**Kick-off: driverless pallet stacker truck, 1,200 kg**

Our warehouse customers can't staff their night shifts. They want a driverless pallet stacker that takes pallets from the floor, carries them through existing aisles and sets them on low racks. We plan 400 trucks a year.

**Load.** 1,200 kg, centred 600 mm from the fork face. Pallets are 1,200 × 800 × 144 mm, entered endways. Their two openings are 100 mm high, open to the floor, and at least 225 mm wide.

**Work**
- Fork height at least 1.7 m.
- 1.5 m/s travel and 0.1 m/s lift, both laden.
- An 8-hour shift on one charge, at 15 pallets an hour. Each pallet means 50 m laden, 50 m empty and a 1 m lift.
- 24 V on board, to suit the customers' contact chargers, with 3.7 kW of motors in all.

**Buildings**
- Doors: at most 950 mm wide and 2.2 m high with the forks down, over buttons and sensors.
- Beams over the racks: nothing above 2.8 m with the forks up.
- Aisles: at most 700 mm from the fork face to the far end, and a turning radius of at most 1.4 m.
- Goods lifts: at most 1,050 kg without load.
- Dry, level concrete, 5 to 40 °C, with 5 mm steps at the joints.

**Safety.** ISO 3691-4. People walk in the same aisles. The truck must see them in both directions, stop by itself and hold its load if power or a hose fails. Guards over the moving lift parts must take a 150 N push by hand. Customers won't lay wires or tracks in the floor.

**Cost.** Works cost below €24,000, with tooling written off over the first two years.

Processes and suppliers are open. Please come back with a layout, the main sizes, and a plain list of what is met and what isn't.

---

## What the load asks

The load weighs 11.8 kN and pulls on the fork root with 7.1 kN m. With the truck estimated at 830 kg, 2,030 kg roll laden. At 2 % rolling resistance that takes 400 N.

## Staying upright in 700 mm of body

| Choice | Option | Outcome |
|---|---|---|
| Balance | Counterweight | Front axle 100 mm behind the fork face, centre of mass 250 mm further back: 1,200 × 700 / 250 = 3,360 kg. Limit 1,050. Out |
| | Legs outside the pallet | 800 + 2 × 25 play + 2 × 70 rollers = 990 mm. Limit 950. Out |
| | **Arms inside the forks** | Fits, if fork and arm share 100 mm of height |
| Mast | One stage | The upper carriage roller's top is 508 mm above the forks: 2,208 mm at 1.7 m. Door 2,200. Out |
| | **Two stages** | 1,610 mm closed |
| Drive | Two fixed driven wheels | They scrub against the fixed load rollers in every turn. Out |
| | **One steered, driven wheel** | Turns about the load rollers |
| Hood | Injection moulding | Three large moulds over 800 trucks. Out on cost |
| | **Vacuum forming** | One-sided tools |

The load rollers' middle lies 602 mm from the fork face, so the load stands almost exactly over them and hardly changes the drive wheel's grip.

## Fork and arm in 100 mm

The fork is a shell, 6.35 mm thick, with its top at 90 mm. The arm is a solid bar, 114.3 × 50.8, whose top is 4.9 mm under the shell. Half the load, 5.9 kN on a 698 mm lever, bends the arm's root by 84 MPa; with the truck's own share it is about 99. That root is welded right through to a solid base beam.

Two 15.9 mm ribs stiffen each fork's root. Half the load at 600 mm gives 3.53 kN m / 35,000 mm³ = 101 MPa at their lower edge.

There is room only for rollers of about 80 mm, so each arm has two, in a rocking bogie. At ±4.2° over a 90 mm pitch, one roller can stand 6.6 mm above the other, enough to follow a 5 mm joint. Climbing one from rest is too much, though: half of 14 kN up a first slope of 0.55 takes 3.9 kN, and the drive gives 2.2 kN at peak. An arm carries about 7 kN including the truck's share, or 3.5 kN a roller; they are rated for 700 kg.

## Lifting with two plungers

Two 35 mm plungers push the inner mast up 920 mm. Two leaf chains double that to 1,840 mm, so the fork top reaches 1,930.

- Force: 2 × 1,325 kg × g for load and carriage, plus 142 kg of mast, is 27.4 kN. Over 1,924 mm² that is 142 bar, or about 160 with 11 % friction. The relief valve opens at 175.
- Speed: 6.6 l/min gives 57 mm/s at the plungers and 114 mm/s at the forks.
- Buckling: 30.9 kN for a 35 mm rod pinned over 2.22 m, against 16.8 kN each at relief. That alone is only 1.8 times, but the mast tie's clamp steadies each barrel at 1,260 mm, and over the 1.23 m above it the rod bears 100 kN.
- Uprights: the mast tilts with 10.7 kN m. Half of it on a channel of 53,400 mm³ makes 100 MPa; the weld toe at the rear flange's tip sees 125.

Electric spindles would need two synchronised drives of the same force and cost more. Here a check valve and two burst valves hold the load, and gravity lowers it.

## One wheel drives, steers and brakes

**Traction.** A 1.1 kW motor gives 3.2 N m at 3,300 rpm. Through 24:1 and a 230 mm wheel that is 1.66 m/s and about 72 N m. Rolling takes 400 N × 0.115 m = 46 N m; the rest, up to 250 N m peak, accelerates.

**Steering.** Turning the tyre at standstill takes roughly 0.8 × 5.9 kN × 75 mm / 4 = 89 N m. The 400 W gearmotor gives 57 N m × 80/18, about 240 N m after losses. The wheel turns in a bought slewing ring on a separate, faced plate. That plate lies on three spherical washers, because a welded deck isn't flat enough for the ring.

**Brake.** 8 N m × 24 / 0.115 m = 1.7 kN. That is 0.08 g laden and 0.21 g empty. The inverter holds the motor's own braking to the same 192 N m at the wheel, and the brake joins it only at standstill.

Two sprung castors steady the body. Their 12 mm of travel leaves most of the weight on the drive wheel.

## Seeing people and finding the way

Two scanners in the front corners look out through a slot 33 mm high, between the scanner guards and the skirt. A third on the base beam looks under the raised load, and a distance sensor sits in each fork tip. With the forks under 290 mm, only those two narrow beams look back. A lidar on a column, above the closed mast, navigates by the walls.

## Making 400 a year

Plate is cut by laser, the thickest by plasma, with tapped holes and few folds. Only shapes that plate can't give get a tool.

| Pieces | Material | Process, and what it asks |
|---|---|---|
| Flanks, deck, bulkhead | S235 | Laser-cut, welded; threads in the plate |
| Base beam, arms | S355 | Sawn bar; weld bevels on the arms |
| Uprights, inner rails | S355 | Sawn channel; tracks left unpainted |
| Forks | S235 | Laser-cut, folded; relief where the tip bends |
| Fork ribs, carriage cheeks | S355 | Laser-cut |
| Wheel housings | Cast steel | Sand-cast; 1.5° draft, milled pocket |
| Drive plate | S355 | Laser-cut; seats faced in one set-up |
| Steering gear; pinions | C45; 42CrMo4 | Hobbed, induction-hardened |
| Axles, bogie pins | 42CrMo4 | Turned, ground |
| Hood shoulders, centre panel | ABS, 4 and 3 mm | Vacuum-formed; trimmed along the pull |
| Mast panes | PC, 5 mm | Bent hot |
| Column and head covers | S235 | Laser-cut, folded |

Motors, gearbox, slewing ring, cylinders, power pack, chains, battery, wheels, controllers and sensors are bought.

## Leads that move

The barrels stand still, so both hoses are fixed. The drive unit's six leads hang in a free loop from the bulkhead to the steering axis. One cable reaches the carriage over a sheave beside the left chain, kept tight by a spring.

## Building and servicing it

Weld and coat the chassis. Fit bogies, mast tie, cylinders and castors, then scanners and guards. The drive seat goes onto the deck, the gearbox comes up from below and the motor down from above. Inner mast and carriage drop in together from the top. Electronics, battery and tower follow, and the hood last.

For service, the hood comes off with two screws and one plug. A cylinder lifts out with the mast tie in place. A bogie pulls apart into two halves for new rollers.

## Check against the brief

| Target | Result | Verdict |
|---|---|---|
| 1,200 kg at 600 mm | Nominal stresses of about 100 MPa in arm, upright and fork, and 125 at the upright's weld toe | Weld life and overload to be tested |
| Pallet openings 225 × 100 mm | Forks 185 mm wide, top at 90 mm | Met |
| Fork height 1.7 m | 1.93 m | Met |
| 1.5 and 0.1 m/s | 1.66 m/s (1.51 on a tyre worn to 210 mm) and 0.114 m/s | Met at rated motor speeds with the forks trailing; held to 0.3 m/s when they lead |
| 24 V, 3.7 kW | 1.1 + 0.4 + 2.2 kW | Met |
| 8 h on a charge | 28 kJ rolling, 14 kJ lifting and 4 kJ for one start each way, at 63 % efficiency, make 73 kJ a pallet; with 0.13 kW of controls, 3.5 of 3.84 kWh | To be tested; if further stops use up the rest, the battery must grow |
| 950 mm wide | 839 mm over charging contacts and stop button | Met |
| 2.2 m and 2.8 m high | 1.98 m and 2.53 m | Met |
| 700 mm body | 591 mm | Met |
| 1.4 m turning radius | 1.24 m | Met |
| 1,050 kg | 830 kg, estimated from similar trucks; the parts as drawn come to roughly 920 kg | To be weighed |
| 5 mm joints | Bogies rock 6.6 mm; a laden start against a joint needs 3.9 kN, the drive gives 2.2 | Missed from rest; to be tested on the move |
| 150 N on guards | A post at the pane's rear edge and one at its front edge, each 150 N × 214 mm / 454 mm³ = 71 MPa; without the front one, that corner would give | To be tested |
| Power or hose failure | Spring-applied brake, check valve, a burst valve on each cylinder | To be tested |
| People seen in both directions | Ahead, two scanners; behind, with the forks under 290 mm, two beams for a load 800 mm wide | Ahead to be tested; missed behind low forks, until a safety-rated sensor covers the whole width. It isn't in the model yet |
| No wires or tracks in the floor | Lidar | Met, if enough wall stays in its view with the mast raised |
| 5 to 40 °C | Battery and oil at the cold end, controllers under the hood at the warm end | To be tested |
| ISO 3691-4 | Braking, stability, detection | Missed until people are seen behind low forks; the rest to be tested |
| €24,000 | Served by laser-cut plate, vacuum forming and bought drives | Not costed |

Weak spots:
- The empty truck brakes at 0.21 g and should tip at about 0.34 g with its forks at 700 mm, and sooner with them higher, where it is held to 0.3 m/s. On a tyre worn to 210 mm it brakes at 0.22 g; a brake of 12 N m would make that 0.34 g and leave no margin. This comes first in testing. Laden, the brake alone takes about 1.7 m from full speed, and the scanners' fields have yet to be set to allow for it, and for the way rolled before the brake bites.
- A laden truck that stops with its rollers against a joint has to back off and take a run. A stronger drive wouldn't cure that: 3.9 kN is about 0.8 of the 4.8 kN left on the drive wheel with the castors pressed fully in, more than its tyre can be relied on to grip, and the 3.7 kW are used up. Can your customers grind the steps on its routes to a slope of 1 in 10 instead?
- The relief valve leaves about a tenth over the rated lift, and the friction in that is assumed. The pressure must be measured on the first truck, and the valve set anew if need be, within the cylinders' 210 bar.
- A raised mast and load hide part of the lidar's view to the rear. Whether the walls left in view are enough to steer by must be worked out from the customers' floor plans before release.

The brake and the mast guards must be tested, the lidar's view checked on the floor plans, and the gap in the view behind low forks closed, before we release the truck for building. The model that follows has no cure for a laden start against a joint, so we need your answer on the joints before then too.

design.py (build123d, millimetres) builds the pieces and their assembly, and ends with product, the parts list, where each made piece names the folder of its shop programs. Its other words: bodies: what moves as one, the first standing still; joins: how the copies of a body hold; joints: a tree, each at 0 in the pose drawn; stops: copies that meet at the end of a range; couples: gears, screws, belts and cables; rolls: how it runs on the floor; cables: drawn only; order: each copy with the way it comes from, and how far; show: about six seconds of the product at work; along: threaded on before the wire is fixed; carries: the load of its use; yearly: how many are made in a year; spec: the ratings, loads, sizes and flows of such a product; drives: what moves each axis; tools: tool points with their payload; unit: two parts of one bought reducer or screw. Part 1 of 5:

FILE: design.py
"""Driverless pallet stacker, 1200 kg: chassis with support arms, two-stage mast, steered drive wheel, hood and sensor tower.

+x is the way of travel (screen end), the forks point to -x, x = 0 is the rear edge of the flanks. Side -1 is the left.
"""
from math import acos, asin, atan2, cos, degrees, hypot, pi, radians, sin, sqrt, tan

from build123d import *


SIDES = (-1, 1)
UP, DOWN, AHEAD, BACK, ORIGIN = (0, 0, 1), (0, 0, -1), (1, 0, 0), (-1, 0, 0), [(0, 0, 0)]
ON_BASE = (Align.CENTER, Align.CENTER, Align.MIN)
UNDER = (Align.CENTER, Align.CENTER, Align.MAX)

# ---------------------------------------------------------------- stock plate and standard threads
T2, T3, T5, T6, T8, T10, T13, T16, T19, T25, T32, T38 = 1.9, 3.04, 4.76, 6.35, 7.94, 9.53, 12.7, 15.88, 19.05, 25.4, 31.75, 38.1
PITCH = {3: 0.5, 4: 0.7, 5: 0.8, 6: 1, 8: 1.25, 10: 1.5, 12: 1.75, 16: 2, 20: 1.5}
GLAND = 20  # cable glands M20 x 1.5
LEAD_IN = 0.8
EDGE_STOCK = 3  # on a plasma-cut edge that is milled to a seat
SHIM = 1.52  # shims between folded and welded pieces are cut in 0.76, 1.52 and 2.28, and chosen to fill the gap
CLEAR = {3: 3.4, 4: 4.5, 5: 5.5, 6: 6.6, 8: 9, 10: 11, 12: 13.5, 16: 17.5}

# ---------------------------------------------------------------- lift
FORK_LOW, LIFT_RANGE, LIFT_NOW = 90, 1840, 610
STROKE, RISE = LIFT_RANGE / 2, LIFT_NOW / 2

# ---------------------------------------------------------------- chassis
HALF_WIDTH, GROUND_GAP, SKIRT_Z, FRONT_X = 400, 20, 103, 412
FLANK_Y = HALF_WIDTH - T13
FLANK_HEEL, FLANK_FRONT, FLANK_GAP = (-74, 196), 334, 7
VENTS, VENT_X, VENT_Z, VENT_STEP, VENT_W, VENT_DROP = (41, 61, 79, 94, 108, 119, 129, 137, 143, 148, 152), 96, 1089, 22, 9, 5
CRANE_SLOT, LASHING_HOLE = (27, 1134), (26, 734)
FLAP_X, FLAP_Z, FLAP_SLANT, FLAP_VENTS = (92, 240), (908, 1004), 18, range(4, 9)  # on the right, a flap takes the place of five vents
FLAP_WINDOW, FLAP_SCREWS = ((156, 962), (104, 60, 10)), [(148, 919), (184, 919)]  # the way to the fuses
CHEEK_T, CHEEK = 2, [(119, 765), (98, 742), (66, 520), (220, 352)]  # the side covers are flat sheets apart from the shoulders
CHEEK_TOP, CHEEK_LAP = 825, 1
TAPE, TAPE_AT = (25, 170, 0.8), [(114, 645), (285, 660), (304, 465)]
CHEEK_OUT = TAPE[2] + CHEEK_T
CHARGER_AT, CHARGER_SIZE, CHARGER_PITCH, CHARGER_WINDOW = (204, 465), (176, 166), (150, 140), (110, 100)
UPRIGHT_X, UPRIGHT_Y, UPRIGHT_TOP = -15, FLANK_Y - T32, 1440
UPRIGHT_W, UPRIGHT_H, UPRIGHT_WALL = 101.6, 44.45, 12.7
BEAM_W, BEAM_H, BAR_R = 114.3, 69.85, 3
BEAM_TOP = GROUND_GAP + BEAM_H
FOOT_BEVEL, FOOT_BLOCK_W, FOOT_BLOCK_TOP = 11, 90, 188
STRAP_X, STRAP_L = -6, 300
BULKHEAD_X, BULKHEAD_TOP = UPRIGHT_X + UPRIGHT_W / 2, 1165
BAY_X = BULKHEAD_X + T8
BEAM_X, BULKHEAD_LAP = BULKHEAD_X - BEAM_W / 2, (230, BEAM_TOP - 20)
DECK_Z = 250
DECK_TOP = DECK_Z + T19
TRACK, ARM_W, ARM_H, ARM_Z = 191, 114.3, 50.8, 28
ARM_BEVEL = 22
ARM_ROOT, NOSE_X = BULKHEAD_X - BEAM_W, -660
NOSE_L, NOSE_W, NOSE_TIP, NOSE_TAPER, NOSE_TOP, NOSE_PARTING, NOSE_DRAFT, NOSE_R = 490, 140, 76, 330, 79, 66, 1.5, 4
ROLLER_D, ROLLER_W, ROLLER_PITCH, POCKET_W, POCKET_L, POCKET_R = 80, 70, 90, 77, 186, 12
PIVOT_X, PIVOT_Z, PIVOT_D = -117, 44, 25
PIVOT_FIT, PIVOT_L, PIVOT_OUT, PIVOT_SCREW_Y, PIVOT_GROOVE, PIVOT_THREAD = 24.96, 32, 69, 59, (19, 6.4), (8, 13)
BUSH_D, BUSH_L = 28, 10  # seat H7 for a wrapped bush ISO 3547
AXLE_FIT, AXLE_L, AXLE_END, AXLE_PRESS, AXLE_SLIP, AXLE_END_L = 19.98, 76.2, 16, 16.04, 15.96, 9
ROCKER_END, ROCKER_TOP, ROCKER_R, LEDGE_Z, CAST_STOCK = 61, 21, 6, 69, 3
ROCKER_AXLES = [(s * ROLLER_PITCH / 2, ROLLER_D / 2 - PIVOT_Z) for s in SIDES]
BOGIE_ROOM = AXLE_L + 2 * T10 + 1
ROCKER_CORNER = (ROCKER_END - ROCKER_R, ROCKER_TOP - ROCKER_R)
BOGIE_SWING = degrees(asin((LEDGE_Z - PIVOT_Z - ROCKER_R) / hypot(*ROCKER_CORNER)) - atan2(*ROCKER_CORNER[::-1]))
POST_Y, POST_SCREWS = 167, [(268, 51), (318, 51)]
BAND_X, BAND_Y, BAND_Z, BAND_H, BAND_REAR = 372, POST_Y + T19 / 2 + SHIM, 32, 90, 60
SHOE_REAR, SHOE_HEEL, SHOE_INSET, SHOE_NOTCH, SHOE_LAND = 221, 248, 6, BAND_X - 30, 36
BAND_TAB, BAND_TAB_SCREWS = (34, 56), [(208, BAND_Z + T38 / 2 + 9 * s) for s in SIDES]
APRON_TOP, APRON_R, APRON_SCREW, WING_SCREW = 340, 38.1, 146, (348, 286)
CORNER_X, CORNER_Y, CORNER_TOP, SEAM = 208, 232, 245, 1
CORNER_SCREW_IN, CORNER_SCREW_Z, CORNER_WINDOW, CORNER_SLIT = 20, (126, 218), (44, 30, 130), (62, 5, 220)
CORNER_GAP, CORNER_SEAM_Z, CORNER_SEAM = 5, 226, (1, 0.3)  # the seam under the top strip is engraved
TAB_W, PACKER_W, TAB_H = 62, 24, 126

# ---------------------------------------------------------------- mast and carriage (heights with the forks down)
INNER_X, INNER_Y, INNER_TOP = -29, 305, 1572
RAIL_W, RAIL_H, RAIL_WALL, WEB_Y = 107.95, 47.625, 15.875, 272  # the I section is a channel with two square bars stitched to its back
RAIL_Y = WEB_Y + RAIL_WALL
INNER_GAP, INNER_FRONT = RAIL_Y - RAIL_H, INNER_X + RAIL_W / 2
RUNG_W, RUNG_T, RUNG_Z = 76.2, 12.7, (270, 1100)
# The rated load tilts the mast with 10.7 kN m: 15 kN and 750 MPa under a mast roller, 12 kN and 670 MPa under a carriage roller.
MAST_ROLLER_Z, CARRIAGE_ROLLER_Z = (134, 490), (180, 560)
GUIDE_D, GUIDE_W, GUIDE_R, GUIDE_NOSE, GUIDE_SHIM, GUIDE_PLAY = 75.8, 28, 1, 2.5, 1, 0.4
STUB_D, STUB_SEAT, STUB_SEAT_L, STUB_HOLE, STUB_SPIGOT, STUB_SPIGOT_L = 38.1, 30.02, 20, 20, 19.8, 8
STUB_WAY, STUB_BEVEL, STUB_SINK = 38.2, 10, 5  # a mast stub's hole in the rail, and its two weld grooves
CHEEK_Y = 212
MAST_STUB_L = UPRIGHT_Y - UPRIGHT_WALL - GUIDE_PLAY - GUIDE_NOSE - GUIDE_W - GUIDE_SHIM - RAIL_Y
CARRIAGE_STUB_L = WEB_Y - GUIDE_PLAY - GUIDE_NOSE - GUIDE_W - GUIDE_SHIM - CHEEK_Y - T19
TIE_X, TIE_Z, TIE_TOP, TIE_REAR, TIE_R = 96, 1170, 1330, -52, 13
TIE_Y = UPRIGHT_Y + SHIM
TIE_FRONT, TIE_BOLT_X, TIE_BOLT_Z, TIE_ROW = TIE_X + T8, (-22, 22), (1195, 1306), 1260
CLAMP_BOLT_Y, EAR_Y, EAR_BOLT_Z = 316, 118, (1186, TIE_ROW)
TIE_GAP, TIE_GAP_Z = (-208, -160), 1303
TIE_COVER, TIE_COVER_Y, TIE_COVER_Z = (44, 38), -215, 1238  # the cover ends above the hood, which is lifted to come off
BARREL_D, BARREL_L, ROD_D, RAM_Y, RAM_PORT, ROD_SINK = 45, 1060, 35, 275, 160, 27
BARREL_BORE, RAM_ROOM, CLAMP_JAWS = 38, 1.5, (17, -6)
SADDLE_Y, SADDLE_END = RAM_Y - BARREL_D / 2 - RAM_ROOM - T13, 132
RAM_X = TIE_X - BARREL_D / 2 - RAM_ROOM
PULLEY_X, PULLEY_Z, PULLEY_D, PULLEY_TREAD, PULLEY_GROOVE = 14, 1517, 104, 76, 23
# Each chain runs midway over two 6206, which take 6.5 kN each of their static 11.2 with the rated load.
PULLEY_BEARING, SHEAVE_BEARING = (30, 62, 16), (25, 52, 15)  # bore, outside and width of 6206 and 6205
PULLEY_SEAT, SHEAVE_SEAT = 2 * PULLEY_BEARING[2], SHEAVE_BEARING[2]
SEAT_PRESS, SEAT_LIP, SEAT_GROOVE, SEAT_LAND = 0.02, 3, (1.5, 2.15), 4.5  # seats N7, with grooves DIN 472 62 x 2 and 52 x 2
# DIN 471 by the shaft: groove, its width, thickness, width and lug of the ring; DIN 472 by the bore: width and lug of the ring, gap
SHAFT_CLIPS, BORE_CLIPS = {25: (23.9, 1.3, 1.2, 3, 4.4), 30: (28.6, 1.6, 1.5, 3.5, 5)}, {52: (4.7, 6.7, 7.6), 62: (5.5, 7.3, 8.1)}
CHAIN_Y, CHAIN_D, CHAIN_PITCH, CHAIN_LINKS = 180, 15, 15.875, 91  # leaf chain BL534
CHAIN_R = (PULLEY_TREAD + CHAIN_D) / 2
PIN_HOLE, PIN_PRESS, PIN_STEP, PIN_COLLAR, PIN_SHOULDER, PIN_END = 36, 36.04, 4.5, (41, 3), 32, 4.5
HANGER_Y, HANGER_W, HANGER_SCREWS, HANGER_THREAD = CHAIN_Y - PULLEY_SEAT / 2 - PIN_STEP, 96, (-32, 0, 32), (12, 25)
HANGER_DROP = INNER_TOP - PULLEY_Z
SHEAVE_D, SHEAVE_ROOT, SHEAVE_GROOVE, MAST_CABLE = 104, 92, 7.5, 6.5
SHEAVE_R = (SHEAVE_ROOT + MAST_CABLE) / 2
SHEAVE_Y = HANGER_Y - T25 - PIN_STEP - SHEAVE_SEAT / 2
BACK_X, BACK_HALF, BACK_TOP, BACK_R = -175, 330, 332, 50
FORK_L, FORK_W, FORK_H, FORK_R, FORK_TIP_L, FORK_TIP_IN, FORK_TIP_H = 1150, 185, 60, 8, 150, 40, 42
FORK_BEVEL = 5
RIB_Y, RIB_L, RIB_HEEL = 62, 475, (42, 200)
SOLE_X, SOLE_GAP = (925, 985, 1080), 62
CHEEK_FRONT, CHEEK_Z, YOKE_Z = 5, (135, 600), 281
ANCHOR_H, ANCHOR_PIN, ANCHOR_STUD = 52, 40, 95
# With a new chain each anchor stands this far off its plate; all but the jam nut's 8 of it is take-up.
ANCHOR_LIFT = (2 * (PULLEY_Z - ANCHOR_PIN) - (TIE_ROW + T19 / 2) - (YOKE_Z + T19) + pi * CHAIN_R - CHAIN_LINKS * CHAIN_PITCH) / 2
SENSOR_Z, JUNCTION_Z, SENSOR_SCREW_Y = 80, 160, 42  # the beam meets the pallet's middle bearer, on the floor and when carried
FORK_WINDOW = (150, 80)  # over the load rollers
TIP_SENSOR, TIP_SENSOR_X, TIP_SCREW_Y = (44, 36, 22), 1052, 11
CONDUIT_D, CONDUIT_WALL, CONDUIT_X, CONDUIT_Z = 11.112, 2.4, (490, 915), 66

# ---------------------------------------------------------------- drive and steering
STEER_X, WHEEL_D, WHEEL_W, WHEEL_BOLTS, STEER_RANGE = 215, 230, 75, 90, 95
HELICAL_RATIO, BEVEL_RATIO = 3, 8
STEER_STOP, STOP_LUG, STOP_CIRCLE = 100, (24, 148), 280  # degrees at which the gearbox's lug meets a screw head under the deck
RING_D, RING_SPLIT, RING_BORE, RING_H, RING_STEP, RING_BOLTS, HUB_BOLTS = 270, 200, 140, 30, 3, 240, 170
HUB_SCREW_ANGLE, RING_DOWEL_FIT = 30, 8.04
DRIVE_PAD, DRIVE_BOLTS, DRIVE_BOLT_ANGLE = (13, 24, 7), 300, 40
FACED_T, RING_FACE, PILLAR_FACE = 18.2, RING_D + 4, 28  # what is left of the drive plate at its faced seats, and their diameters
HOLD_DOWNS = [(150, 0), (-126, 78), (-96, -114)]  # the drive plate is screwed down here while it is faced
DRIVE_PLATE_Z = DECK_TOP + DRIVE_PAD[2]
RING_Z, RING_WAY = DRIVE_PLATE_Z + FACED_T, RING_SPLIT + 4
GEAR_Z = RING_Z + RING_STEP + RING_H
MOTOR_Z, MOTOR_D, MOTOR_L, MOTOR_FLANGE = GEAR_Z + T19, 140, 200, (196, 14)
BRAKE_D, BRAKE_L, BRAKE_BOLTS = 128, 48, 112
MOTOR_SHAFT, MOTOR_KEY_Z, MOTOR_KEY_L = 25, -38, 25
KEYS = {20: (6, 6, 3.5), 25: (8, 7, 4)}  # DIN 6885: width, height and depth in the shaft
MODULE, GEAR_TEETH, PINION_TEETH, BACKLASH = 3, 80, 18, 0.25
GEAR_CENTRES = MODULE * (GEAR_TEETH + PINION_TEETH) / 2
PINION_W, PINION_L, PINION_HUB, PINION_BORE, KEY_W, KEY_OUT = 22, 35, 38, 20, 6, 12.8  # keyway DIN 6885
PINION_Z = GEAR_Z - 1.5
PILLAR_D, PILLAR_L, PILLAR_AT, PINION_ANGLES = 25.4, 71, (18, 52), (229.5, 0)
PILLAR_HOLE, PILLAR_FIT, PILLAR_SPIGOTS, PILLAR_SEAT = 16, 15.95, (4, 8), 4.5
GEARHEAD_PILOT, GEARHEAD_SEAT, GEARHEAD_BOLTS = 50, 50.04, 70
CASTOR_AT, CASTOR_D, CASTOR_W, CASTOR_TRAIL, CASTOR_BOLTS = (146, 288), 125, 50, 32, (80, 90)
CASTOR_HEAD, CASTOR_TRAVEL, CASTOR_FLANGE, CASTOR_CARTRIDGE = 150, 12, (102, 112, 8), 64
CASTOR_SHIMS = 3  # for each 3 that the drive tyre wears, down to 210 across, one shim goes from over the flange to under it
CASTOR_TOP = DECK_Z - CASTOR_SHIMS * T3
# The six leads of the drive unit hang free between a clamp on the bulkhead and one on the steering axis: 585 to 700 long, they twist by 165 degrees a metre at most.
LOOP_AT, LOOP_X, LOOP_TOP, LOOP_BEND = (-135, 662), 340, 845, 55
LOOP_CLAMP, LOOP_POST_PITCH, LOOP_POSTS = (124, 30, 12), 104, {"bulkhead": 150, "brake": 80}
LOOP_LEADS = {"U": (-12, 6, 8), "V": (0, 6, 8), "W": (12, 6, 8), "brake": (0, -6, 5), "safety encoder": (-12, -6, 6), "encoder": (12, -6, 6)}  # place in the clamps, diameter

# ---------------------------------------------------------------- power and controls
BATTERY_AT, BATTERY, BATTERY_LUG = (218, 248), (236, 200, 480), (134, 55)
STAY_Y, STAY_W, STAY_X, STAY_H, STAY_PITCH = 200, 80, 130, 42, 44
PUMP_AT, PUMP_BOLTS, BUFFER_H = (235, -275), (160, 130), 20
RACK_HALF, RACK_Z, RACK_NOTCH = 245, (675, 1155), (145, 815)
RACK_X = BAY_X + T6
RACK_SCREWS = [(-232, 1143), (232, 1143), (-232, 860), (232, 860), (-232, 687), (60, 687)]
# place on the plate (y, z), width, height and depth, screws a side
UNITS = {"Navigation computer": ((25, 1085), (170, 120, 60), 2), "Network switch": ((188, 1080), (70, 100, 40), 1),
         "Safety controller": ((-165, 935), (110, 100, 75), 1), "Voltage converter": ((-35, 935), (70, 110, 40), 1),
         "Steering controller": ((85, 935), (90, 120, 45), 1), "Main fuse": ((195, 935), (40, 90, 35), 1),
         "Pump controller": ((-160, 775), (110, 140, 55), 2), "Traction inverter": ((-5, 775), (120, 150, 55), 2),
         "Main contactor": ((108, 775), (36, 60, 70), 1), "Branch fuses": ((108, 840), (36, 50, 30), 1),
         "Safety relay": ((108, 710), (36, 54, 70), 1), "Console socket": ((195, 852), (30, 54, 35), 1)}
UNIT_FOOT, UNIT_PLUG = 4, 12
BOARD_AT, BOARD, BOARD_HOLES, BOARD_LIFT = (-160, 1075), (150, 96, 1.6, 3), (140, 86), 10
OUTLETS = {name: (u, -30) for name, u in (("horn", 60), ("spot", 44), ("right", 28), ("left", 12), ("tower", -9), ("screen", -29), ("fan", -44), ("drives", -59))}
INLETS, HEADER_H = {"supply": (-40, 36), "control": (40, 36)}, 12
HORN_AT, FAN_AT, FAN_Y, FAN_PITCH, FAN_SCREW_Y = (60, 570), (165, 935), 348, 105, 318
WIRE_AT, WIRE_SCREW_Y, REAR_SCANNER_AT, REAR_SCREW_Y = (-25, 0), 46, (-25, -116), 48
WAY_X, WAY_Y, WAY_Z = 68, (120, -192), 130  # the cables of height encoder and rear scanner pass the bulkhead and the deck
SCANNER_AT, SCANNER_Z, SCANNER_D, SCANNER_H, SCANNER_EYE, SCANNER_PLUG = (342, 322), 75, 110, 150, 36, 25
SCANNER_SCREWS, SCANNER_DECK = (30, (150, 200)), (-88, 22)
DOWEL_AT, DOWEL_HOLE = (374, 110), 7.98

# ---------------------------------------------------------------- tower, guard and lamps
RIB_OUT, COLUMN_HALF, COLUMN_X, COLUMN_REAR, COLUMN_Z, FOOT_X, FOOT_Z = 90.7, 96, 225, 181, 1326, 131, (1200, 1304)
RIB_MID = RIB_OUT - T13 / 2
COLUMN_SCREW_Z, FOOT_SCREW_Z = (1446, 1690), 1258
HEAD_X, HEAD_HALF, HEAD_Z, HEAD_TOP, HEAD_R = (189, 374), 211, 1762, 1827, 3
HEAD_MID, HEAD_LEG, HEAD_SCREW_Z, RADIO_SCREW = sum(HEAD_X) / 2, 79, (1781, 1808), (69, 1801)
FRAME_Y = HEAD_HALF - T2
LAMP_Z, ANTENNA_AT = 1795, (305, 180)
DUCT_X, DUCT_SCREW_Y, DUCT_CABLES = COLUMN_X - 18, 68, {-48: 5, -36: 4, -18: 5, -4: 5, 4: 6, 24: 6, 36: 4}  # y and diameter of the tower's cables
LIDAR_X, LIDAR_W, LIDAR_POSTS, LIDAR_POST_L, LIDAR_WAY, LIDAR_HOLE = 301, 106, 76, 30, 218, 26
LIDAR_Z = HEAD_TOP + 2 * T6 + LIDAR_POST_L
SPOT_AT, SPOT_Z, SPOT_SCREWS, SPOT_WAY, GROMMET_HOLE = (232, -166), 1650, [(158, 1682), (158, 1712)], (210, -166), 11
GUARD_X, GUARD_Y, GUARD_REAR, GUARD_TOP, GUARD_IN, GUARD_T, GUARD_R = 175, 392, -60, 1638, 98, 5, 10
GUARD_Z = TIE_TOP + T6
STRIP_SCREWS, STRIP_H, STRIP_BLOCK, GUARD_POST_X, GUARD_POST_SCREWS = (184, 249), 28, (24, 24, 5), -46, (1386, 1581)
GUARD_POST_Y, STRIP_IN = 118, 162  # the front post's screws, and where the strip begins beside its foot
STOP_AT, STOP_BOX, STOP_SCREWS, STOP_WAY = (38, TIE_ROW), (76, 50, 28), 60, 14

# ---------------------------------------------------------------- hood: two shoulders and the centre panel, vacuum-formed
HOOD_WALL, PANEL_WALL, HOOD_FOOT, HOOD_TOP = 4, 3, 345, 1220
CREASE_Y, CREASE_R, CROWN_Y = 383, 14, 200
PANEL_RISE, PANEL_BEVEL, PANEL_SLOPE, PANEL_FOOT, PANEL_HEAD, PANEL_LAP, PANEL_R = 9, 9, 25, 233, 172, 46, 24
# x and z of the crease, lean of the surface, width of the side band, crown, half width of the centre panel
HOOD_ROWS = [(400, 160, 1, 56, 2, 125), (399, 260, 1, 58, 2, 141), (397, 360, 1, 60, 3, 157), (394, 460, 2, 63, 5, 173),
             (391, 560, 2, 67, 7, 189), (387, 660, 2, 70, 10, 206), (383, 760, 3, 72, 13, 223), (377, 850, 6, 72, 17, 239),
             (362, 935, 15, 72, 21, 255), (331, 1015, 27, 72, 24, 275), (286, 1086, 38, 68, 24, 296), (227, 1149, 49, 59, 20, 311),
             (163, 1196, 62, 50, 12, 316), (90, 1217, 83, 43, 3, 316), (10, HOOD_TOP, 90, 43, 1, 316), (-70, HOOD_TOP, 90, 43, 1, 316)]
HOOD_LEAN, SHOULDER_SWING = 26, 22
MAST_NOTCH, FOOT_NOTCH, HOOD_REAR = (117, 372), (143, 103), 6
KNOB_AT, KNOB_HOLE, KNOB_SEAT, KNOB_BULGE = (146, 325), 20, 6, 1.5
CONSOLE_SIZE, CONSOLE_R, CONSOLE_EDGE, CONSOLE_DRAFT, CONSOLE_WINDOW, FASCIA = (352, 296), 22, 7, 8, (312, 258), (330, 274)
CONSOLE_DEEP, CONSOLE_ROOT = 110, 3.5
CONSOLE = Plane((339, 0, 1095), x_dir=(0, 1, 0), z_dir=(cos(radians(HOOD_LEAN)), 0, sin(radians(HOOD_LEAN))))
SCREEN_AT, SCREEN, SCREEN_CUT, SCREEN_SCREWS = (-26, 32), (226, 164), (196, 134), (212, 150)
SELECTORS, KEY_AT, RESET_AT = [(116, 96), (116, -34)], (-96, -100), (116, 26)
BUTTONS, DARK_BUTTONS = [(-42 + 33 * k, -100) for k in (0, 1, 5)], [*[(-42 + 33 * k, -100) for k in (2, 3, 4)], (116, 60), (-134, -100), (140, -72)]
INSERT_D, INSERT_H, INSERT_ROWS, INSERT_IN, INSERT_HOLE = 20, 5.85, (3, 6, 10), 30, 6
HOOK_X, HOOK_H, HOOK_SCREW_Z = 400.55, 62, (28, 49)
CONSOLE_BOX, CONSOLE_BOX_SCREWS, SCREEN_DEEP = (56, 60, 30), 75, 36

# ---------------------------------------------------------------- the load
PALLET, PALLET_X, BOARD_T = (1200, 800, 144), -187, 22
PALLET_TOP = FORK_LOW + LIFT_NOW + BOARD_T
CARTONS = {"Wide carton": (400, 340, 242), "Narrow carton": (196, 300, 242), "Tall carton": (306, 330, 294), "Flat carton": (300, 220, 146),
           "Small carton": (204, 200, 152), "Cube carton": (330, 320, 310)}


# ================================================================ features and places
def holes(points, way, d, depth):
    """Plain holes, drilled from the points along way."""
    with Locations(*[Plane(p, z_dir=way) for p in points]):
        Cylinder(d / 2, depth, align=ON_BASE, mode=Mode.SUBTRACT)


def blind_threads(points, way, d, depth):
    """Blind tapped holes: the thread, and the core hole that runs two pitches further."""
    holes(points, way, d, depth)
    holes(points, way, round(d - PITCH[d], 1), depth + 2 * PITCH[d])


def circles(points, d):
    """Holes in the open sketch."""
    with Locations(*points):
        Circle(d / 2, mode=Mode.SUBTRACT)


def outline(*corners):
    """A closed outline as a sketch of its own; a corner (x, y, r) is rounded."""
    with BuildSketch() as sketch:
        with BuildLine():
            Polyline(*[c[:2] for c in corners], close=True)
        make_face()
        for x, y, r in (c for c in corners if len(c) > 2):
            fillet(sketch.vertices().sort_by_distance((x, y, 0))[0], r)
    return sketch.sketch


def both_ways(half):
    """The corners of a symmetric outline, from those at +x."""
    return [*half, *[(-c[0], *c[1:]) for c in half[::-1]]]


def folded(points, wall, radius, plane=Plane.XY):
    """The section of a folded sheet along its centre line, with this inside radius."""
    with BuildSketch(plane) as sketch:
        with BuildLine():
            FilletPolyline(*points, radius=radius + wall / 2)
        trace(line_width=wall)
    return sketch.sketch.clean()


def turned(*profile):
    """The half section (radius, z) of a round piece."""
    return Plane.XZ * outline(*profile)


def grid(x, y, at=(0, 0)):
    return [(at[0] + i * x / 2, at[1] + j * y / 2) for i in SIDES for j in SIDES]


def ring_of(count, d, start=0, at=(0, 0)):
    return [(at[0] + d / 2 * cos(radians(start + 360 * k / count)), at[1] + d / 2 * sin(radians(start + 360 * k / count))) for k in range(count)]


def facing(point, way):
    """The place of a round part whose +Z points that way."""
    return Plane(point, z_dir=way).location


def lengthwise(y, wall):
    """The place of a plate drawn in (x, z) whose middle plane lies at y."""
    return Plane((0, y + wall / 2, 0), x_dir=AHEAD, z_dir=(0, -1, 0)).location


def crosswise(x, wall=0, side=1):
    """The place of a plate drawn in (y, z) whose rear face lies at x; side -1 turns it over to the left."""
    return Plane((x + wall * (side < 0), 0, 0), x_dir=(0, side, 0), z_dir=(side, 0, 0)).location


def lying(z, wall, side):
    """The place of a plate drawn in plan for the right side, with its underside at z; side -1 turns it over."""
    return Pos(0, 0, z) if side > 0 else Pos(0, 0, z + wall) * Rot(180, 0, 0)


def spot(place, *point):
    return (place * Pos(*point)).position


# ================================================================ the hood's surface
def hood_point(row, y, out):
    x, z, lean = row[:3]
    return Vector(x + out * cos(radians(lean)), y, z + out * sin(radians(lean)))


def crown(row, y):
    return row[4] * (1 - (max(abs(y) - CROWN_Y, 0) / (CREASE_Y - CROWN_Y)) ** 2)


def row_at(index, value):
    """The row between two rows at which x (index 0) or z (index 1) has this value."""
    a, b = next((a, b) for a, b in zip(HOOD_ROWS, HOOD_ROWS[1:]) if (a[index] - value) * (b[index] - value) <= 0)
    return tuple(p + (q - p) * (value - a[index]) / (b[index] - a[index]) for p, q in zip(a, b))


def insert_places(side):
    """Where a shoulder is screwed to the centre panel: on the shoulder's outer face, with Z square to it."""
    def on(k, y):
        return hood_point(HOOD_ROWS[k], y, crown(HOOD_ROWS[k], y))

    spots = [(k, side * (HOOD_ROWS[k][5] - INSERT_IN)) for k in INSERT_ROWS]
    return [facing(on(k, y), (on(k, y + 1) - on(k, y - 1)).cross((on(k + 1, y) - on(k, y)).normalized() + (on(k, y) - on(k - 1, y)).normalized())) for k, y in spots]


def shoulder_frame(side):
    """The shoulder's own axes: Z is the way that it leaves its tool."""
    lean, swing = radians(HOOD_LEAN), radians(SHOULDER_SWING)
    return Plane((300, side * 300, 900), x_dir=(-sin(lean), 0, cos(lean)), z_dir=(cos(lean) * cos(swing), side * sin(swing), sin(lean) * cos(swing)))


def rounded_corner(before, corner, after, radius, inset):
    """The far end, and start, middle and end of the arc, of a rounded corner that is set in by inset."""
    u, v = (before - corner).normalized(), (after - corner).normalized()
    half = radians(u.get_angle(v)) / 2
    centre = corner + (u + v).normalized() * (radius / sin(half))
    a, b = ((corner + w * (radius / tan(half)) - centre).normalized() for w in (u, v))
    r = radius - inset
    return before - a * inset, centre + a * r, centre + (a + b).normalized() * r, centre + b * r


def hood_section(row, side, inset):
    """The edges of one section across the hood, and its two ends: side band or bevel, rounded crease, crown. Side 0 is the centre panel."""
    frame = shoulder_frame(side) if side else CONSOLE
    edge, rise = (CREASE_Y, 0) if side else (row[5] - PANEL_BEVEL, PANEL_RISE)
    corner = Vector(edge, crown(row, edge) + rise)
    foot = corner + (Vector(HALF_WIDTH - CREASE_Y, -row[3]) * 1.4 if side else Vector(40, -40 * tan(radians(PANEL_SLOPE)) + 4 * (crown(row, edge + 5) - crown(row, edge - 5))))
    low, a, middle, b = rounded_corner(foot, corner, Vector(edge - 20, crown(row, edge - 20) + rise), CREASE_R if side else PANEL_R, inset)
    steps = [edge - 10 - (edge - 10 + 40 * abs(side)) * k / 7 for k in range(1, 8)]
    tops = [b, *[Vector(y, crown(row, y) + rise) - Vector(crown(row, y - 0.5) - crown(row, y + 0.5), 1).normalized() * inset for y in steps]]

    def put(p, s):
        return frame.to_local_coords(hood_point(row, s * p.X, p.Y))

    def flank(s):
        return [Edge.make_line(put(low, s), put(a, s)), Edge.make_three_point_arc(put(a, s), put(middle, s), put(b, s))]

    across = [put(p, side) for p in tops] if side else [put(p, -1) for p in tops[:-1]] + [put(p, 1) for p in tops[::-1]]
    top = Edge.make_spline(across, parameters=list(range(len(across))))
    return ([*flank(side), top], put(low, side), across[-1]) if side else ([*flank(-1), top, *flank(1)[::-1]], put(low, -1), put(low, 1))


def hood_rows(side):
    return HOOD_ROWS if side else HOOD_ROWS[:14]


def hood_skin(side):
    """The formed sheet before it is trimmed."""
    wires = []
    for row in hood_rows(side):
        (outer, a, b), (inner, c, d) = (hood_section(row, side, inset) for inset in (0, HOOD_WALL))
        wires.append(Wire([*outer, Edge.make_line(b, d), *inner[::-1], Edge.make_line(c, a)]))
    return Solid.make_loft(wires)


def panel_body(inset):
    """What lies behind the centre panel's outer (inset 0) or inner face, without the console that rises from it."""
    wires = []
    for row in hood_rows(0):
        edges, a, b = hood_section(row, 0, inset)
        c, d = (CONSOLE.to_local_coords(hood_point(row, s * (row[5] + 60), -70 - inset)) for s in SIDES)
        wires.append(Wire([*edges, Edge.make_line(b, d), Edge.make_line(d, c), Edge.make_line(c, a)]))
    return Solid.make_loft(wires)


def console_body(inset):
    side = inset * (1 - sin(radians(CONSOLE_DRAFT))) / cos(radians(CONSOLE_DRAFT))
    with BuildPart() as part:
        with BuildSketch(Plane.XY.offset(-inset)):
            RectangleRounded(CONSOLE_SIZE[0] - 2 * side, CONSOLE_SIZE[1] - 2 * side, CONSOLE_R - side)
        extrude(amount=-(CONSOLE_DEEP + inset), taper=-CONSOLE_DRAFT)
        fillet(part.faces().sort_by(Axis.Z)[-1].edges(), CONSOLE_EDGE - inset)
    return part.part


def seen_from(frame, points):
    return [tuple(frame.to_local_coords(p))[:2] for p in points]


def shoulder_trim(side):
    """The shoulder's outline as seen along its pull: side band, rear edge, notches for mast and tower, inner edge, foot."""
    foot, rear, notch, step, head = row_at(1, HOOD_FOOT), *(row_at(0, x) for x in (HOOD_REAR, MAST_NOTCH[0], FOOT_NOTCH[0], PANEL_HEAD + 30))

    def on(row, y):
        return hood_point(row, side * y, crown(row, y))

    frame = shoulder_frame(side)
    band = seen_from(frame, [hood_point(row, side * HALF_WIDTH, -row[3]) for row in (foot, *HOOD_ROWS[3:14], rear)])
    inner = seen_from(frame, [on(row, row[5] - PANEL_LAP) for row in (head, *HOOD_ROWS[10:2:-1], foot)])
    top = seen_from(frame, [on(rear, CREASE_Y), on(rear, MAST_NOTCH[1]), on(HOOD_ROWS[13], MAST_NOTCH[1]), on(notch, MAST_NOTCH[1] - 22), on(notch, FOOT_NOTCH[1]),
                            on(step, FOOT_NOTCH[1]), on(step, 3), on(head, 3)])
    with BuildSketch() as trim:
        with BuildLine():
            Spline(*band)
            Polyline(band[-1], *top, inner[0])
            Spline(*inner)
            Polyline(inner[-1], *seen_from(frame, [on(foot, CREASE_Y)]), band[0])
        make_face()
        fillet([trim.vertices().sort_by_distance((*p, 0))[0] for p in (*top[2:4], *top[5:], inner[0], inner[-1])], 6)
    return trim.sketch


def panel_trim():
    """The centre panel's outline as seen along its pull, with the window for the fascia."""
    rows = (row_at(1, PANEL_FOOT), *HOOD_ROWS[2:12], row_at(0, PANEL_HEAD))
    drop = PANEL_BEVEL * tan(radians(PANEL_SLOPE))
    edge = seen_from(CONSOLE, [hood_point(row, row[5], crown(row, row[5]) + PANEL_RISE - drop) for row in rows])
    other = [(-x, y) for x, y in edge]
    with BuildSketch() as trim:
        with BuildLine():
            Spline(*edge)
            Line(edge[-1], other[-1])
            Spline(*other[::-1])
            Line(other[0], edge[0])
        make_face()
        fillet(trim.vertices(), 12)
        RectangleRounded(*CONSOLE_WINDOW, 10, mode=Mode.SUBTRACT)
    return trim.sketch


def knob_place(side):
    """The fastener on top of a shoulder, on its outer face."""
    row = row_at(0, KNOB_AT[0])
    return facing(hood_point(row, side * KNOB_AT[1], crown(row, KNOB_AT[1]) + KNOB_BULGE), (cos(radians(row[2])), 0, sin(radians(row[2]))))


def shoulder(side):
    skin, trim = hood_skin(side), shoulder_trim(side)
    with BuildPart() as part:
        add(skin)
        extrude(trim, 600, both=True, mode=Mode.INTERSECT)
        with Locations(shoulder_frame(side).location.inverse() * knob_place(side)):
            Cylinder(KNOB_HOLE / 2, 6 * HOOD_WALL, mode=Mode.SUBTRACT)
        with Locations(*[shoulder_frame(side).location.inverse() * place for place in insert_places(side)]):
            Cylinder(INSERT_HOLE / 2, 4 * HOOD_WALL, mode=Mode.SUBTRACT)
    return part.part


def make_left_shoulder():
    return shoulder(-1)


def make_right_shoulder():
    return shoulder(1)


def with_console(body, inset):
    """The body with the console blended into it."""
    console = console_body(inset)
    with BuildPart() as part:
        add(body)
        add(console)
        fillet([edge for edge in part.edges(Select.NEW) if (edge @ 0.5).Z > -CONSOLE_DEEP], CONSOLE_ROOT + inset)
    return part.part


def make_centre_panel():
    outer, inner, trim = with_console(panel_body(0), 0), with_console(panel_body(PANEL_WALL), PANEL_WALL), panel_trim()
    with BuildPart() as part:
        add(outer)
        extrude(trim, 600, both=True, mode=Mode.INTERSECT)
        add(inner, mode=Mode.SUBTRACT)
    return part.part


def make_fascia():
    with BuildPart() as part:
        with BuildSketch():
            RectangleRounded(*FASCIA, 12)
            with Locations(SCREEN_AT):
                RectangleRounded(*SCREEN_CUT, 4, mode=Mode.SUBTRACT)
            circles(grid(*SCREEN_SCREWS, SCREEN_AT), CLEAR[4])
            circles([*SELECTORS, KEY_AT], 22.3)  # IEC 60947-5-1 panel hole
            circles([*BUTTONS, *DARK_BUTTONS, RESET_AT], 19.2)
        extrude(amount=T3)
    return part.part


def make_hood_hook():
    section = folded([(DOWEL_AT[0] - 16 - HOOK_X, T3 / 2), (-T3 / 2, T3 / 2), (-T3 / 2, HOOK_H)], T3, T3, Plane.XZ)
    with BuildPart() as part:
        extrude(section, 15, both=True)
        holes([(DOWEL_AT[0] - HOOK_X, 0, 0)], UP, 10, T3)
        holes([(0, 0, z) for z in HOOK_SCREW_Z], BACK, INSERT_HOLE, T3)
    return part.part


def make_hood_bracket():
    """An angle on the mast tie whose leg lies parallel to the hood, under the shoulder's fastener."""
    place = Plane(knob_place(0))
    seat = place.origin - place.z_dir * (HOOD_WALL + KNOB_SEAT)
    slope, reach = place.z_dir.X / place.z_dir.Z, seat.X - TIE_FRONT
    middle = seat.Z - T6 / 2 * hypot(1, slope)
    section = folded([(T6 / 2, TIE_Z + 2), (T6 / 2, middle + slope * (reach - T6 / 2)), (reach + 16, middle - 16 * slope)], T6, 9, Plane.XZ)
    with BuildPart() as part:
        extrude(section, 16, both=True)
        holes([(reach, 0, seat.Z)], -place.z_dir, 6, T6)
    return part.part


def flank_edge(top, gap):
    """Points of the flank's front edge, under the shoulder's side band, up to that height."""
    rows = [row for row in HOOD_ROWS[3:14] if row[1] < top - 40] + ([row_at(1, top)] if top < HOOD_TOP else [HOOD_ROWS[14]])
    return [(FLANK_FRONT - gap + FLANK_GAP - 3, APRON_TOP), *[(p.X, p.Z) for p in (hood_point(row, 0, -row[3] - gap) for row in rows)]]


def cheek(charger):
    """The side cover that carries the shoulder on over the flank; it laps the shoulder's edge."""
    edge = flank_edge(CHEEK_TOP, -CHEEK_LAP)
    with BuildPart() as part:
        with BuildSketch() as sketch:
            with BuildLine():
                Spline(*edge)
                Polyline(edge[-1], *CHEEK, edge[0])
            make_face()
            fillet([sketch.vertices().sort_by_distance((*p, 0))[0] for p in CHEEK], 25)
            if charger:
                circles(grid(*CHARGER_PITCH, CHARGER_AT), 12)
                with Locations(CHARGER_AT):
                    RectangleRounded(*CHARGER_WINDOW, 15, mode=Mode.SUBTRACT)
        extrude(amount=CHEEK_T)
    return part.part


def make_left_side_cover():
    return cheek(False)


def make_right_side_cover():
    return cheek(True)


# ================================================================ chassis
def flank(charger):
    edge = flank_edge(2 * HOOD_TOP, FLANK_GAP)
    with BuildPart() as part:
        with BuildSketch() as sketch:
            with BuildLine():
                Spline(*edge)
                Polyline(edge[-1], (0, edge[-1][1]), (0, FLANK_HEEL[1]), FLANK_HEEL, (FLANK_HEEL[0], SKIRT_Z), (CORNER_X, SKIRT_Z),
                         (CORNER_X, CORNER_TOP), (edge[0][0], CORNER_TOP), edge[0])
            make_face()
            fillet(sketch.vertices().sort_by_distance((0, FLANK_HEEL[1], 0))[0], 50)
            for k, length in enumerate(VENTS):
                if charger and k in FLAP_VENTS:
                    continue
                with Locations((VENT_X + length / 2, VENT_Z - k * VENT_STEP - length / 2 * tan(radians(VENT_DROP)))):
                    SlotOverall(length, VENT_W, rotation=-VENT_DROP, mode=Mode.SUBTRACT)
            with Locations(CRANE_SLOT):
                SlotOverall(38, 18, rotation=90, mode=Mode.SUBTRACT)
            circles([LASHING_HOLE, *[(CORNER_X - CORNER_SCREW_IN, z) for z in CORNER_SCREW_Z]], CLEAR[8])
            if charger:
                circles(FLAP_SCREWS, 4)
                with Locations(FLAP_WINDOW[0]):
                    RectangleRounded(*FLAP_WINDOW[1], mode=Mode.SUBTRACT)
                circles(grid(*CHARGER_PITCH, CHARGER_AT), 6)
                with Locations(CHARGER_AT):
                    RectangleRounded(*CHARGER_WINDOW, 15, mode=Mode.SUBTRACT)
        extrude(amount=T13)
    return part.part


def make_left_flank():
    return flank(False)


def make_right_flank():
    return flank(True)


def make_service_flap():
    (rear, front), (low, high) = FLAP_X, FLAP_Z
    plan = outline((rear, low, 8), (front, low, 8), (front - FLAP_SLANT, high, 8), (rear, high, 8))
    with BuildPart() as part:
        with BuildSketch():
            add(plan)
            circles(FLAP_SCREWS, CLEAR[4])
        extrude(amount=T2)
    return part.part


def bevelled_foot(width, high):
    """The side view of a piece that stands on the base beam, with a weld groove at both edges."""
    return outline(*both_ways([(width / 2 - FOOT_BEVEL, 0), (width / 2, FOOT_BEVEL), (width / 2, high)]))


def make_outer_upright():
    """Stands on the base beam, its flanges welded right through: a rated pallet swings the ground toe at the rear one's tip by 125 MPa."""
    length = UPRIGHT_TOP - BEAM_TOP
    side = Plane.XZ * bevelled_foot(UPRIGHT_W, length)
    with BuildPart() as part:
        with BuildSketch():
            Rectangle(UPRIGHT_W, UPRIGHT_H, align=(Align.CENTER, Align.MIN))
            with Locations((0, UPRIGHT_WALL)):
                Rectangle(UPRIGHT_W - 2 * UPRIGHT_WALL, UPRIGHT_H, align=(Align.CENTER, Align.MIN), mode=Mode.SUBTRACT)
        extrude(amount=length)
        extrude(side, UPRIGHT_W, both=True, mode=Mode.INTERSECT)
        holes([(x, 0, z - BEAM_TOP) for x in TIE_BOLT_X for z in TIE_BOLT_Z], (0, 1, 0), 10, UPRIGHT_WALL)
    return part.part


def make_foot_block():
    """Fills the gap between upright and flank, and ties both to the base beam."""
    plan = bevelled_foot(FOOT_BLOCK_W, FOOT_BLOCK_TOP - BEAM_TOP)
    with BuildPart() as part:
        extrude(plan, T32, dir=UP)
    return part.part


def make_flank_strap():
    """Ties the upright's web to the flank's rear edge at the top, behind the crane slot, so that the bulkhead isn't bent between them."""
    with BuildPart() as part:
        with BuildSketch():
            Rectangle(T19, T32)
        extrude(amount=STRAP_L)
    return part.part


def make_base_beam():
    """Solid, as each support arm twists it with 4.9 kN m. The uprights stand on its top, and inner mast and carriage come down on it."""
    screws = [(x, y + s * reach) for (x, y), reach in ((WIRE_AT, WIRE_SCREW_Y), (REAR_SCANNER_AT, REAR_SCREW_Y)) for s in SIDES]
    with BuildPart() as part:
        with BuildSketch():
            RectangleRounded(BEAM_W, BEAM_H, BAR_R)
        extrude(amount=FLANK_Y, both=True)
        blind_threads([(x - BEAM_X, BEAM_H / 2, -y) for x, y in screws], (0, -1, 0), 6, 14)
    return part.part


def make_support_arm():
    """Solid, and bevelled from both sides for a butt weld through its whole root: a rated pallet swings that by 84 MPa."""
    length = ARM_ROOT - NOSE_X
    side = Plane.YZ * outline(*both_ways([(ARM_H / 2 + 1, 0), (ARM_H / 2 + 1, length - ARM_BEVEL - 1), (ARM_H / 2 - ARM_BEVEL, length)]))
    with BuildPart() as part:
        with BuildSketch():
            RectangleRounded(ARM_W, ARM_H, BAR_R)
        extrude(amount=length)
        extrude(side, ARM_W, both=True, mode=Mode.INTERSECT)
    return part.part


def nose_casting():
    """The wheel housing at the end of a support arm, as cast: origin on the floor under its butt end."""
    plan = outline((0, -NOSE_W / 2, 6), (0, NOSE_W / 2, 6), (-NOSE_TAPER, NOSE_W / 2, 200), (-NOSE_L, NOSE_TIP / 2, 28), (-NOSE_L, -NOSE_TIP / 2, 28), (-NOSE_TAPER, -NOSE_W / 2, 200))
    heel = PIVOT_X - ROLLER_PITCH
    side = Plane.XZ * outline((10, GROUND_GAP), (heel, GROUND_GAP, 100), (-NOSE_L - 10, 54), (-NOSE_L - 10, NOSE_TOP - 8), (-NOSE_TAPER, NOSE_TOP, 200), (10, NOSE_TOP))
    with BuildPart() as part:
        for width, way, high in ((POCKET_W, UP, NOSE_TOP - NOSE_PARTING), (BOGIE_ROOM, DOWN, NOSE_PARTING - GROUND_GAP)):
            with BuildSketch(Plane.XY.offset(NOSE_PARTING)) as parting:
                add(plan)
                with Locations((PIVOT_X, 0)):
                    RectangleRounded(POCKET_L - 2 * CAST_STOCK, width - 2 * CAST_STOCK, POCKET_R - CAST_STOCK, mode=Mode.SUBTRACT)
            extrude(parting.sketch.face(), high + 1, dir=way, taper=NOSE_DRAFT)
        extrude(side, NOSE_W, both=True, mode=Mode.INTERSECT)
        back = Shell([face for face in part.faces() if face.normal_at().Z > 0.9])
        fillet(max(Wire.combine([edge for edge in back.edges() if sum(edge in face.edges() for face in back.faces()) == 1]), key=lambda rim: rim.length).edges(), NOSE_R)
    return part.part


def make_wheel_housing():
    """The bogie rocks in the milled pocket, until its rockers meet the ledges."""
    casting = nose_casting()
    with BuildPart() as part:
        add(casting)
        for width, top in ((POCKET_W, NOSE_TOP), (BOGIE_ROOM, LEDGE_Z)):
            with BuildSketch(Plane((PIVOT_X, 0, 0))):
                RectangleRounded(POCKET_L, width, POCKET_R)
            extrude(amount=top, mode=Mode.SUBTRACT)
        holes([(PIVOT_X, -NOSE_W / 2, PIVOT_Z)], (0, 1, 0), PIVOT_D, NOSE_W)
        holes([(PIVOT_X, s * PIVOT_SCREW_Y, GROUND_GAP) for s in SIDES], UP, 6, PIVOT_Z - GROUND_GAP)
    return part.part


def make_rocker():
    """A side plate of a bogie, with the origin on its pivot."""
    plan = outline(*both_ways([(ROCKER_END, ROCKER_AXLES[0][1] - AXLE_END, 2 * ROCKER_R), (ROCKER_END, ROCKER_TOP, ROCKER_R)]))
    with BuildPart() as part:
        with BuildSketch():
            add(plan)
            circles([(0, 0)], BUSH_D)
            circles(ROCKER_AXLES, AXLE_END)
        extrude(amount=T10)
    return part.part


def make_bogie_pin():
    """A set screw in its groove locks it; it is drawn out by the thread in its outer end, which a plug keeps clean."""
    root, width = PIVOT_GROOVE
    with BuildPart() as part:
        Cylinder(PIVOT_FIT / 2, PIVOT_L, align=ON_BASE)
        chamfer(part.edges().filter_by(GeomType.CIRCLE), 1)
        with BuildSketch(Plane.XY.offset(PIVOT_L - PIVOT_OUT + PIVOT_SCREW_Y)):
            Circle(PIVOT_D)
            Circle(root / 2, mode=Mode.SUBTRACT)
        extrude(amount=width / 2, both=True, mode=Mode.SUBTRACT)
        blind_threads([(0, 0, PIVOT_L)], DOWN, *PIVOT_THREAD)
    return part.part


def axle_end(d):
    """Radius and distance from the end of a roller axle: a seat of this diameter, and the shoulder that spaces the rockers."""
    seat, r = d / 2, AXLE_FIT / 2
    return [(seat - 0.5, 0), (seat, 1), (seat, AXLE_END_L), (r - 0.5, AXLE_END_L), (r, AXLE_END_L + 0.5)]


def make_roller_axle():
    """Pressed into one rocker and slipped into the other, so that a bogie pulls apart in two like halves once it is out of its pocket."""
    end = AXLE_L / 2 + AXLE_END_L
    section = turned((0, -end), *[(r, z - end) for r, z in axle_end(AXLE_PRESS)], *[(r, end - z) for r, z in axle_end(AXLE_SLIP)[::-1]], (0, end))
    with BuildPart() as part:
        revolve(section, Axis.Z)
    return part.part


def make_bulkhead():
    plan = outline(*both_ways([(*BULKHEAD_LAP, 8), (BULKHEAD_LAP[0], SKIRT_Z, 8), (FLANK_Y, SKIRT_Z), (FLANK_Y, BULKHEAD_TOP)]))
    with BuildPart() as part:
        with BuildSketch():
            add(plan)
            circles(RACK_SCREWS + [(-FAN_SCREW_Y, FAN_AT[1] + s * 45) for s in SIDES], 6)
            circles([(LOOP_AT[0] + s * LOOP_POST_PITCH / 2, LOOP_AT[1]) for s in SIDES], 8)
            circles([HORN_AT, *[(STAY_Y + s * STAY_PITCH / 2, DECK_TOP + BATTERY[2] + STAY_H) for s in SIDES]], 8)
            circles([(y, WAY_Z) for y in WAY_Y], GLAND)
        extrude(amount=T8)
    return part.part


def pinion_place(angle, z):
    """Above a pinion of the steering gear, with X pointing away from the steering axis."""
    return Pos(STEER_X, 0, z) * Rot(0, 0, angle) * Pos(GEAR_CENTRES, 0, 0)


def scanner_place(side, z=0):
    """A corner scanner's axis, with X pointing into the corner."""
    return Pos(SCANNER_AT[0], side * SCANNER_AT[1], z) * Rot(0, 0, side * 45)


def plan_of(places):
    return [(p.X, p.Y) for p in places]


PILLAR_POINTS = plan_of(spot(pinion_place(a, 0), PILLAR_AT[0], s * PILLAR_AT[1]) for a in PINION_ANGLES for s in SIDES)

RING_POINTS = ring_of(8, RING_BOLTS, 22.5, (STEER_X, 0))
RING_DOWELS = ring_of(2, RING_BOLTS, 90, (STEER_X, 0))
DRIVE_POINTS = ring_of(3, DRIVE_BOLTS, DRIVE_BOLT_ANGLE, (STEER_X, 0))
HUB_SCREWS = ring_of(2, HUB_BOLTS, HUB_SCREW_ANGLE)
LOOP_SCREWS = [(s * LOOP_POST_PITCH / 2, 0) for s in SIDES]
STOP_POINTS = plan_of(spot(Pos(STEER_X, 0) * Rot(0, 0, 90 + s * STEER_STOP), STOP_CIRCLE / 2, s * (STOP_LUG[0] / 2 + 8)) for s in SIDES)
DECK_WAYS = [(WAY_X, y) for y in WAY_Y]
CASTOR_POINTS = [p for s in SIDES for p in grid(*CASTOR_BOLTS, (CASTOR_AT[0], s * CASTOR_AT[1]))]
BATTERY_POINTS = [(BATTERY_AT[0] + BATTERY_LUG[0], BATTERY_AT[1] + s * BATTERY_LUG[1]) for s in SIDES]
SCANNER_POINTS = plan_of(spot(scanner_place(side), SCANNER_DECK[0], s * SCANNER_DECK[1]) for side in SIDES for s in SIDES)
SCANNER_WAYS = plan_of(spot(scanner_place(side), SCANNER_PLUG, 0) for side in SIDES)


def make_deck():
    front, wing = FRONT_X - T5, HALF_WIDTH - T5
    half = [(BAY_X, FLANK_Y), (FLANK_FRONT + 2, FLANK_Y), (FLANK_FRONT + 2, wing - 0.5), (front - 0.5, wing - 0.5, APRON_R), (front - 0.5, 156), (front - 10, 150)]
    plan = outline(*half, *[(c[0], -c[1], *c[2:]) for c in half[::-1]])
    with BuildPart() as part:
        with BuildSketch():
            add(plan)
            circles([(STEER_X, 0)], RING_WAY)
            circles(SCANNER_WAYS + DECK_WAYS, GLAND)
            circles(STOP_POINTS, 10)
            circles(DRIVE_POINTS, 12)
            circles(CASTOR_POINTS + BATTERY_POINTS + SCANNER_POINTS + grid(*PUMP_BOLTS, PUMP_AT), 8)
            circles([(RAM_X, s * RAM_Y) for s in SIDES], CLEAR[12])
            circles([(DOWEL_AT[0], s * DOWEL_AT[1]) for s in SIDES], DOWEL_HOLE)
        extrude(amount=T19)
    return part.part


def make_castor_shim():
    length, width, _ = CASTOR_FLANGE
    with BuildPart() as part:
        with BuildSketch():
            RectangleRounded(length, width, 8)
            circles(grid(*CASTOR_BOLTS), CLEAR[8])
            with Locations((length / 2, 0)):  # passes the spring cartridge
                SlotCenterToCenter(length, CASTOR_CARTRIDGE + 2, mode=Mode.SUBTRACT)
        extrude(amount=T3)
    return part.part


def make_deck_post():
    front, rear, knee = FRONT_X - T5, POST_SCREWS[0][0] - 25, BAND_Z + BAND_H + 4
    plan = outline((rear, BAND_Z, 5), (BAND_X - 32, BAND_Z, 5), (BAND_X - 32, knee, 5), (front, knee), (front, DECK_Z - 25), (front - 25, DECK_Z), (rear, DECK_Z))
    with BuildPart() as part:
        with BuildSketch():
            add(plan)
            circles(POST_SCREWS, CLEAR[10])
        extrude(amount=T19)
        blind_threads([(front, APRON_SCREW, T19 / 2)], BACK, 8, 16)
    return part.part


def make_apron_lug():
    with BuildPart() as part:
        with BuildSketch():
            with Locations((WING_SCREW[0] + 3, DECK_TOP)):
                Rectangle(30, 36, align=(Align.CENTER, Align.MIN))
            circles([WING_SCREW], 8)
        extrude(amount=T13)
    return part.part


def make_base_band():
    x, y = BAND_X - T10 / 2, BAND_Y + T10 / 2
    section = folded([(BAND_REAR, -y), (x, -y), (x, y), (BAND_REAR, y)], T10, 12)
    with BuildPart() as part:
        extrude(section, BAND_H, dir=UP)
        for side in SIDES:
            holes([(px, side * BAND_Y, z - BAND_Z) for px, z in POST_SCREWS], (0, side, 0), CLEAR[10], T10)
    return part.part


def shim(points):
    """A shim round these M10 screws."""
    xs, ys = zip(*points)
    with BuildPart() as part:
        with BuildSketch():
            with Locations(((min(xs) + max(xs)) / 2, (min(ys) + max(ys)) / 2)):
                RectangleRounded(max(xs) - min(xs) + 28, max(ys) - min(ys) + 28, 4)
            circles(points, CLEAR[10] + 1)
        extrude(amount=SHIM)
    return part.part


def make_band_shim():
    return shim(POST_SCREWS)


def scanner_guard_blank(stock):
    """The guard with this much left on its two milled seats, at the base band and at its tab."""
    inner, front, outer, notch = BAND_Y + T10, FRONT_X - SHOE_INSET, HALF_WIDTH - SHOE_INSET, SHOE_NOTCH + EDGE_STOCK
    land = [] if stock else [(SHOE_NOTCH, inner + SHOE_LAND), (notch, inner + SHOE_LAND)]
    plan = outline((SHOE_HEEL, inner - stock), (SHOE_NOTCH + stock, inner - stock), *land, (notch, CORNER_Y, 6), (front, CORNER_Y, 10), (front, outer, 40), (SHOE_REAR, outer, 10),
                   (SHOE_REAR, outer - 24), (SHOE_HEEL, outer - 56, 30))
    with BuildPart() as part:
        extrude(plan, T38, dir=UP)
    return part.part


def make_scanner_guard():
    blank = scanner_guard_blank(0)
    with BuildPart() as part:
        add(blank)
        blind_threads([(x, BAND_Y + T10, T38 / 2) for x, _ in POST_SCREWS], (0, 1, 0), 10, 20)
        blind_threads([(SHOE_NOTCH, y, z - BAND_Z) for y, z in BAND_TAB_SCREWS], BACK, 6, 12)
    return part.part


def make_band_tab():
    with BuildPart() as part:
        with BuildSketch() as sketch:
            with Locations((BAND_Y + T10, BAND_Z)):
                Rectangle(*BAND_TAB, align=Align.MIN)
            fillet(sketch.vertices().group_by(Axis.X)[-1], 4)
            circles(BAND_TAB_SCREWS, CLEAR[6] + 1)
        extrude(amount=T6)
    return part.part


def make_apron():
    x, y = FRONT_X - T5 / 2, HALF_WIDTH - T5 / 2
    section = folded([(FLANK_FRONT - 2, -y), (x, -y), (x, y), (FLANK_FRONT - 2, y)], T5, APRON_R, Plane.XY.offset(SKIRT_Z))
    low, high = row_at(1, PANEL_FOOT)[5] + 3, row_at(1, APRON_TOP + 10)[5] + 3
    notch = Plane.YZ * outline(*both_ways([(low - 1, PANEL_FOOT - 5, 12), (high, APRON_TOP + 10)]))
    with BuildPart() as part:
        extrude(section, APRON_TOP - SKIRT_Z, dir=UP)
        extrude(notch, FRONT_X, dir=AHEAD, mode=Mode.SUBTRACT)
        with BuildSketch(Plane.YZ):
            with Locations(*[(s * HALF_WIDTH, SKIRT_Z) for s in SIDES]):
                RectangleRounded(2 * (HALF_WIDTH - CORNER_Y), 2 * (CORNER_TOP - SKIRT_Z), 3)
            with Locations(*[(s * POST_Y, APRON_SCREW) for s in SIDES], *[(s * (CORNER_Y - CORNER_SCREW_IN), z) for s in SIDES for z in CORNER_SCREW_Z]):
                Circle(CLEAR[8] / 2)
        extrude(amount=FRONT_X, mode=Mode.SUBTRACT)
        for side in SIDES:
            holes([(WING_SCREW[0], side * HALF_WIDTH, WING_SCREW[1])], (0, -side, 0), CLEAR[8], T5)
    return part.part
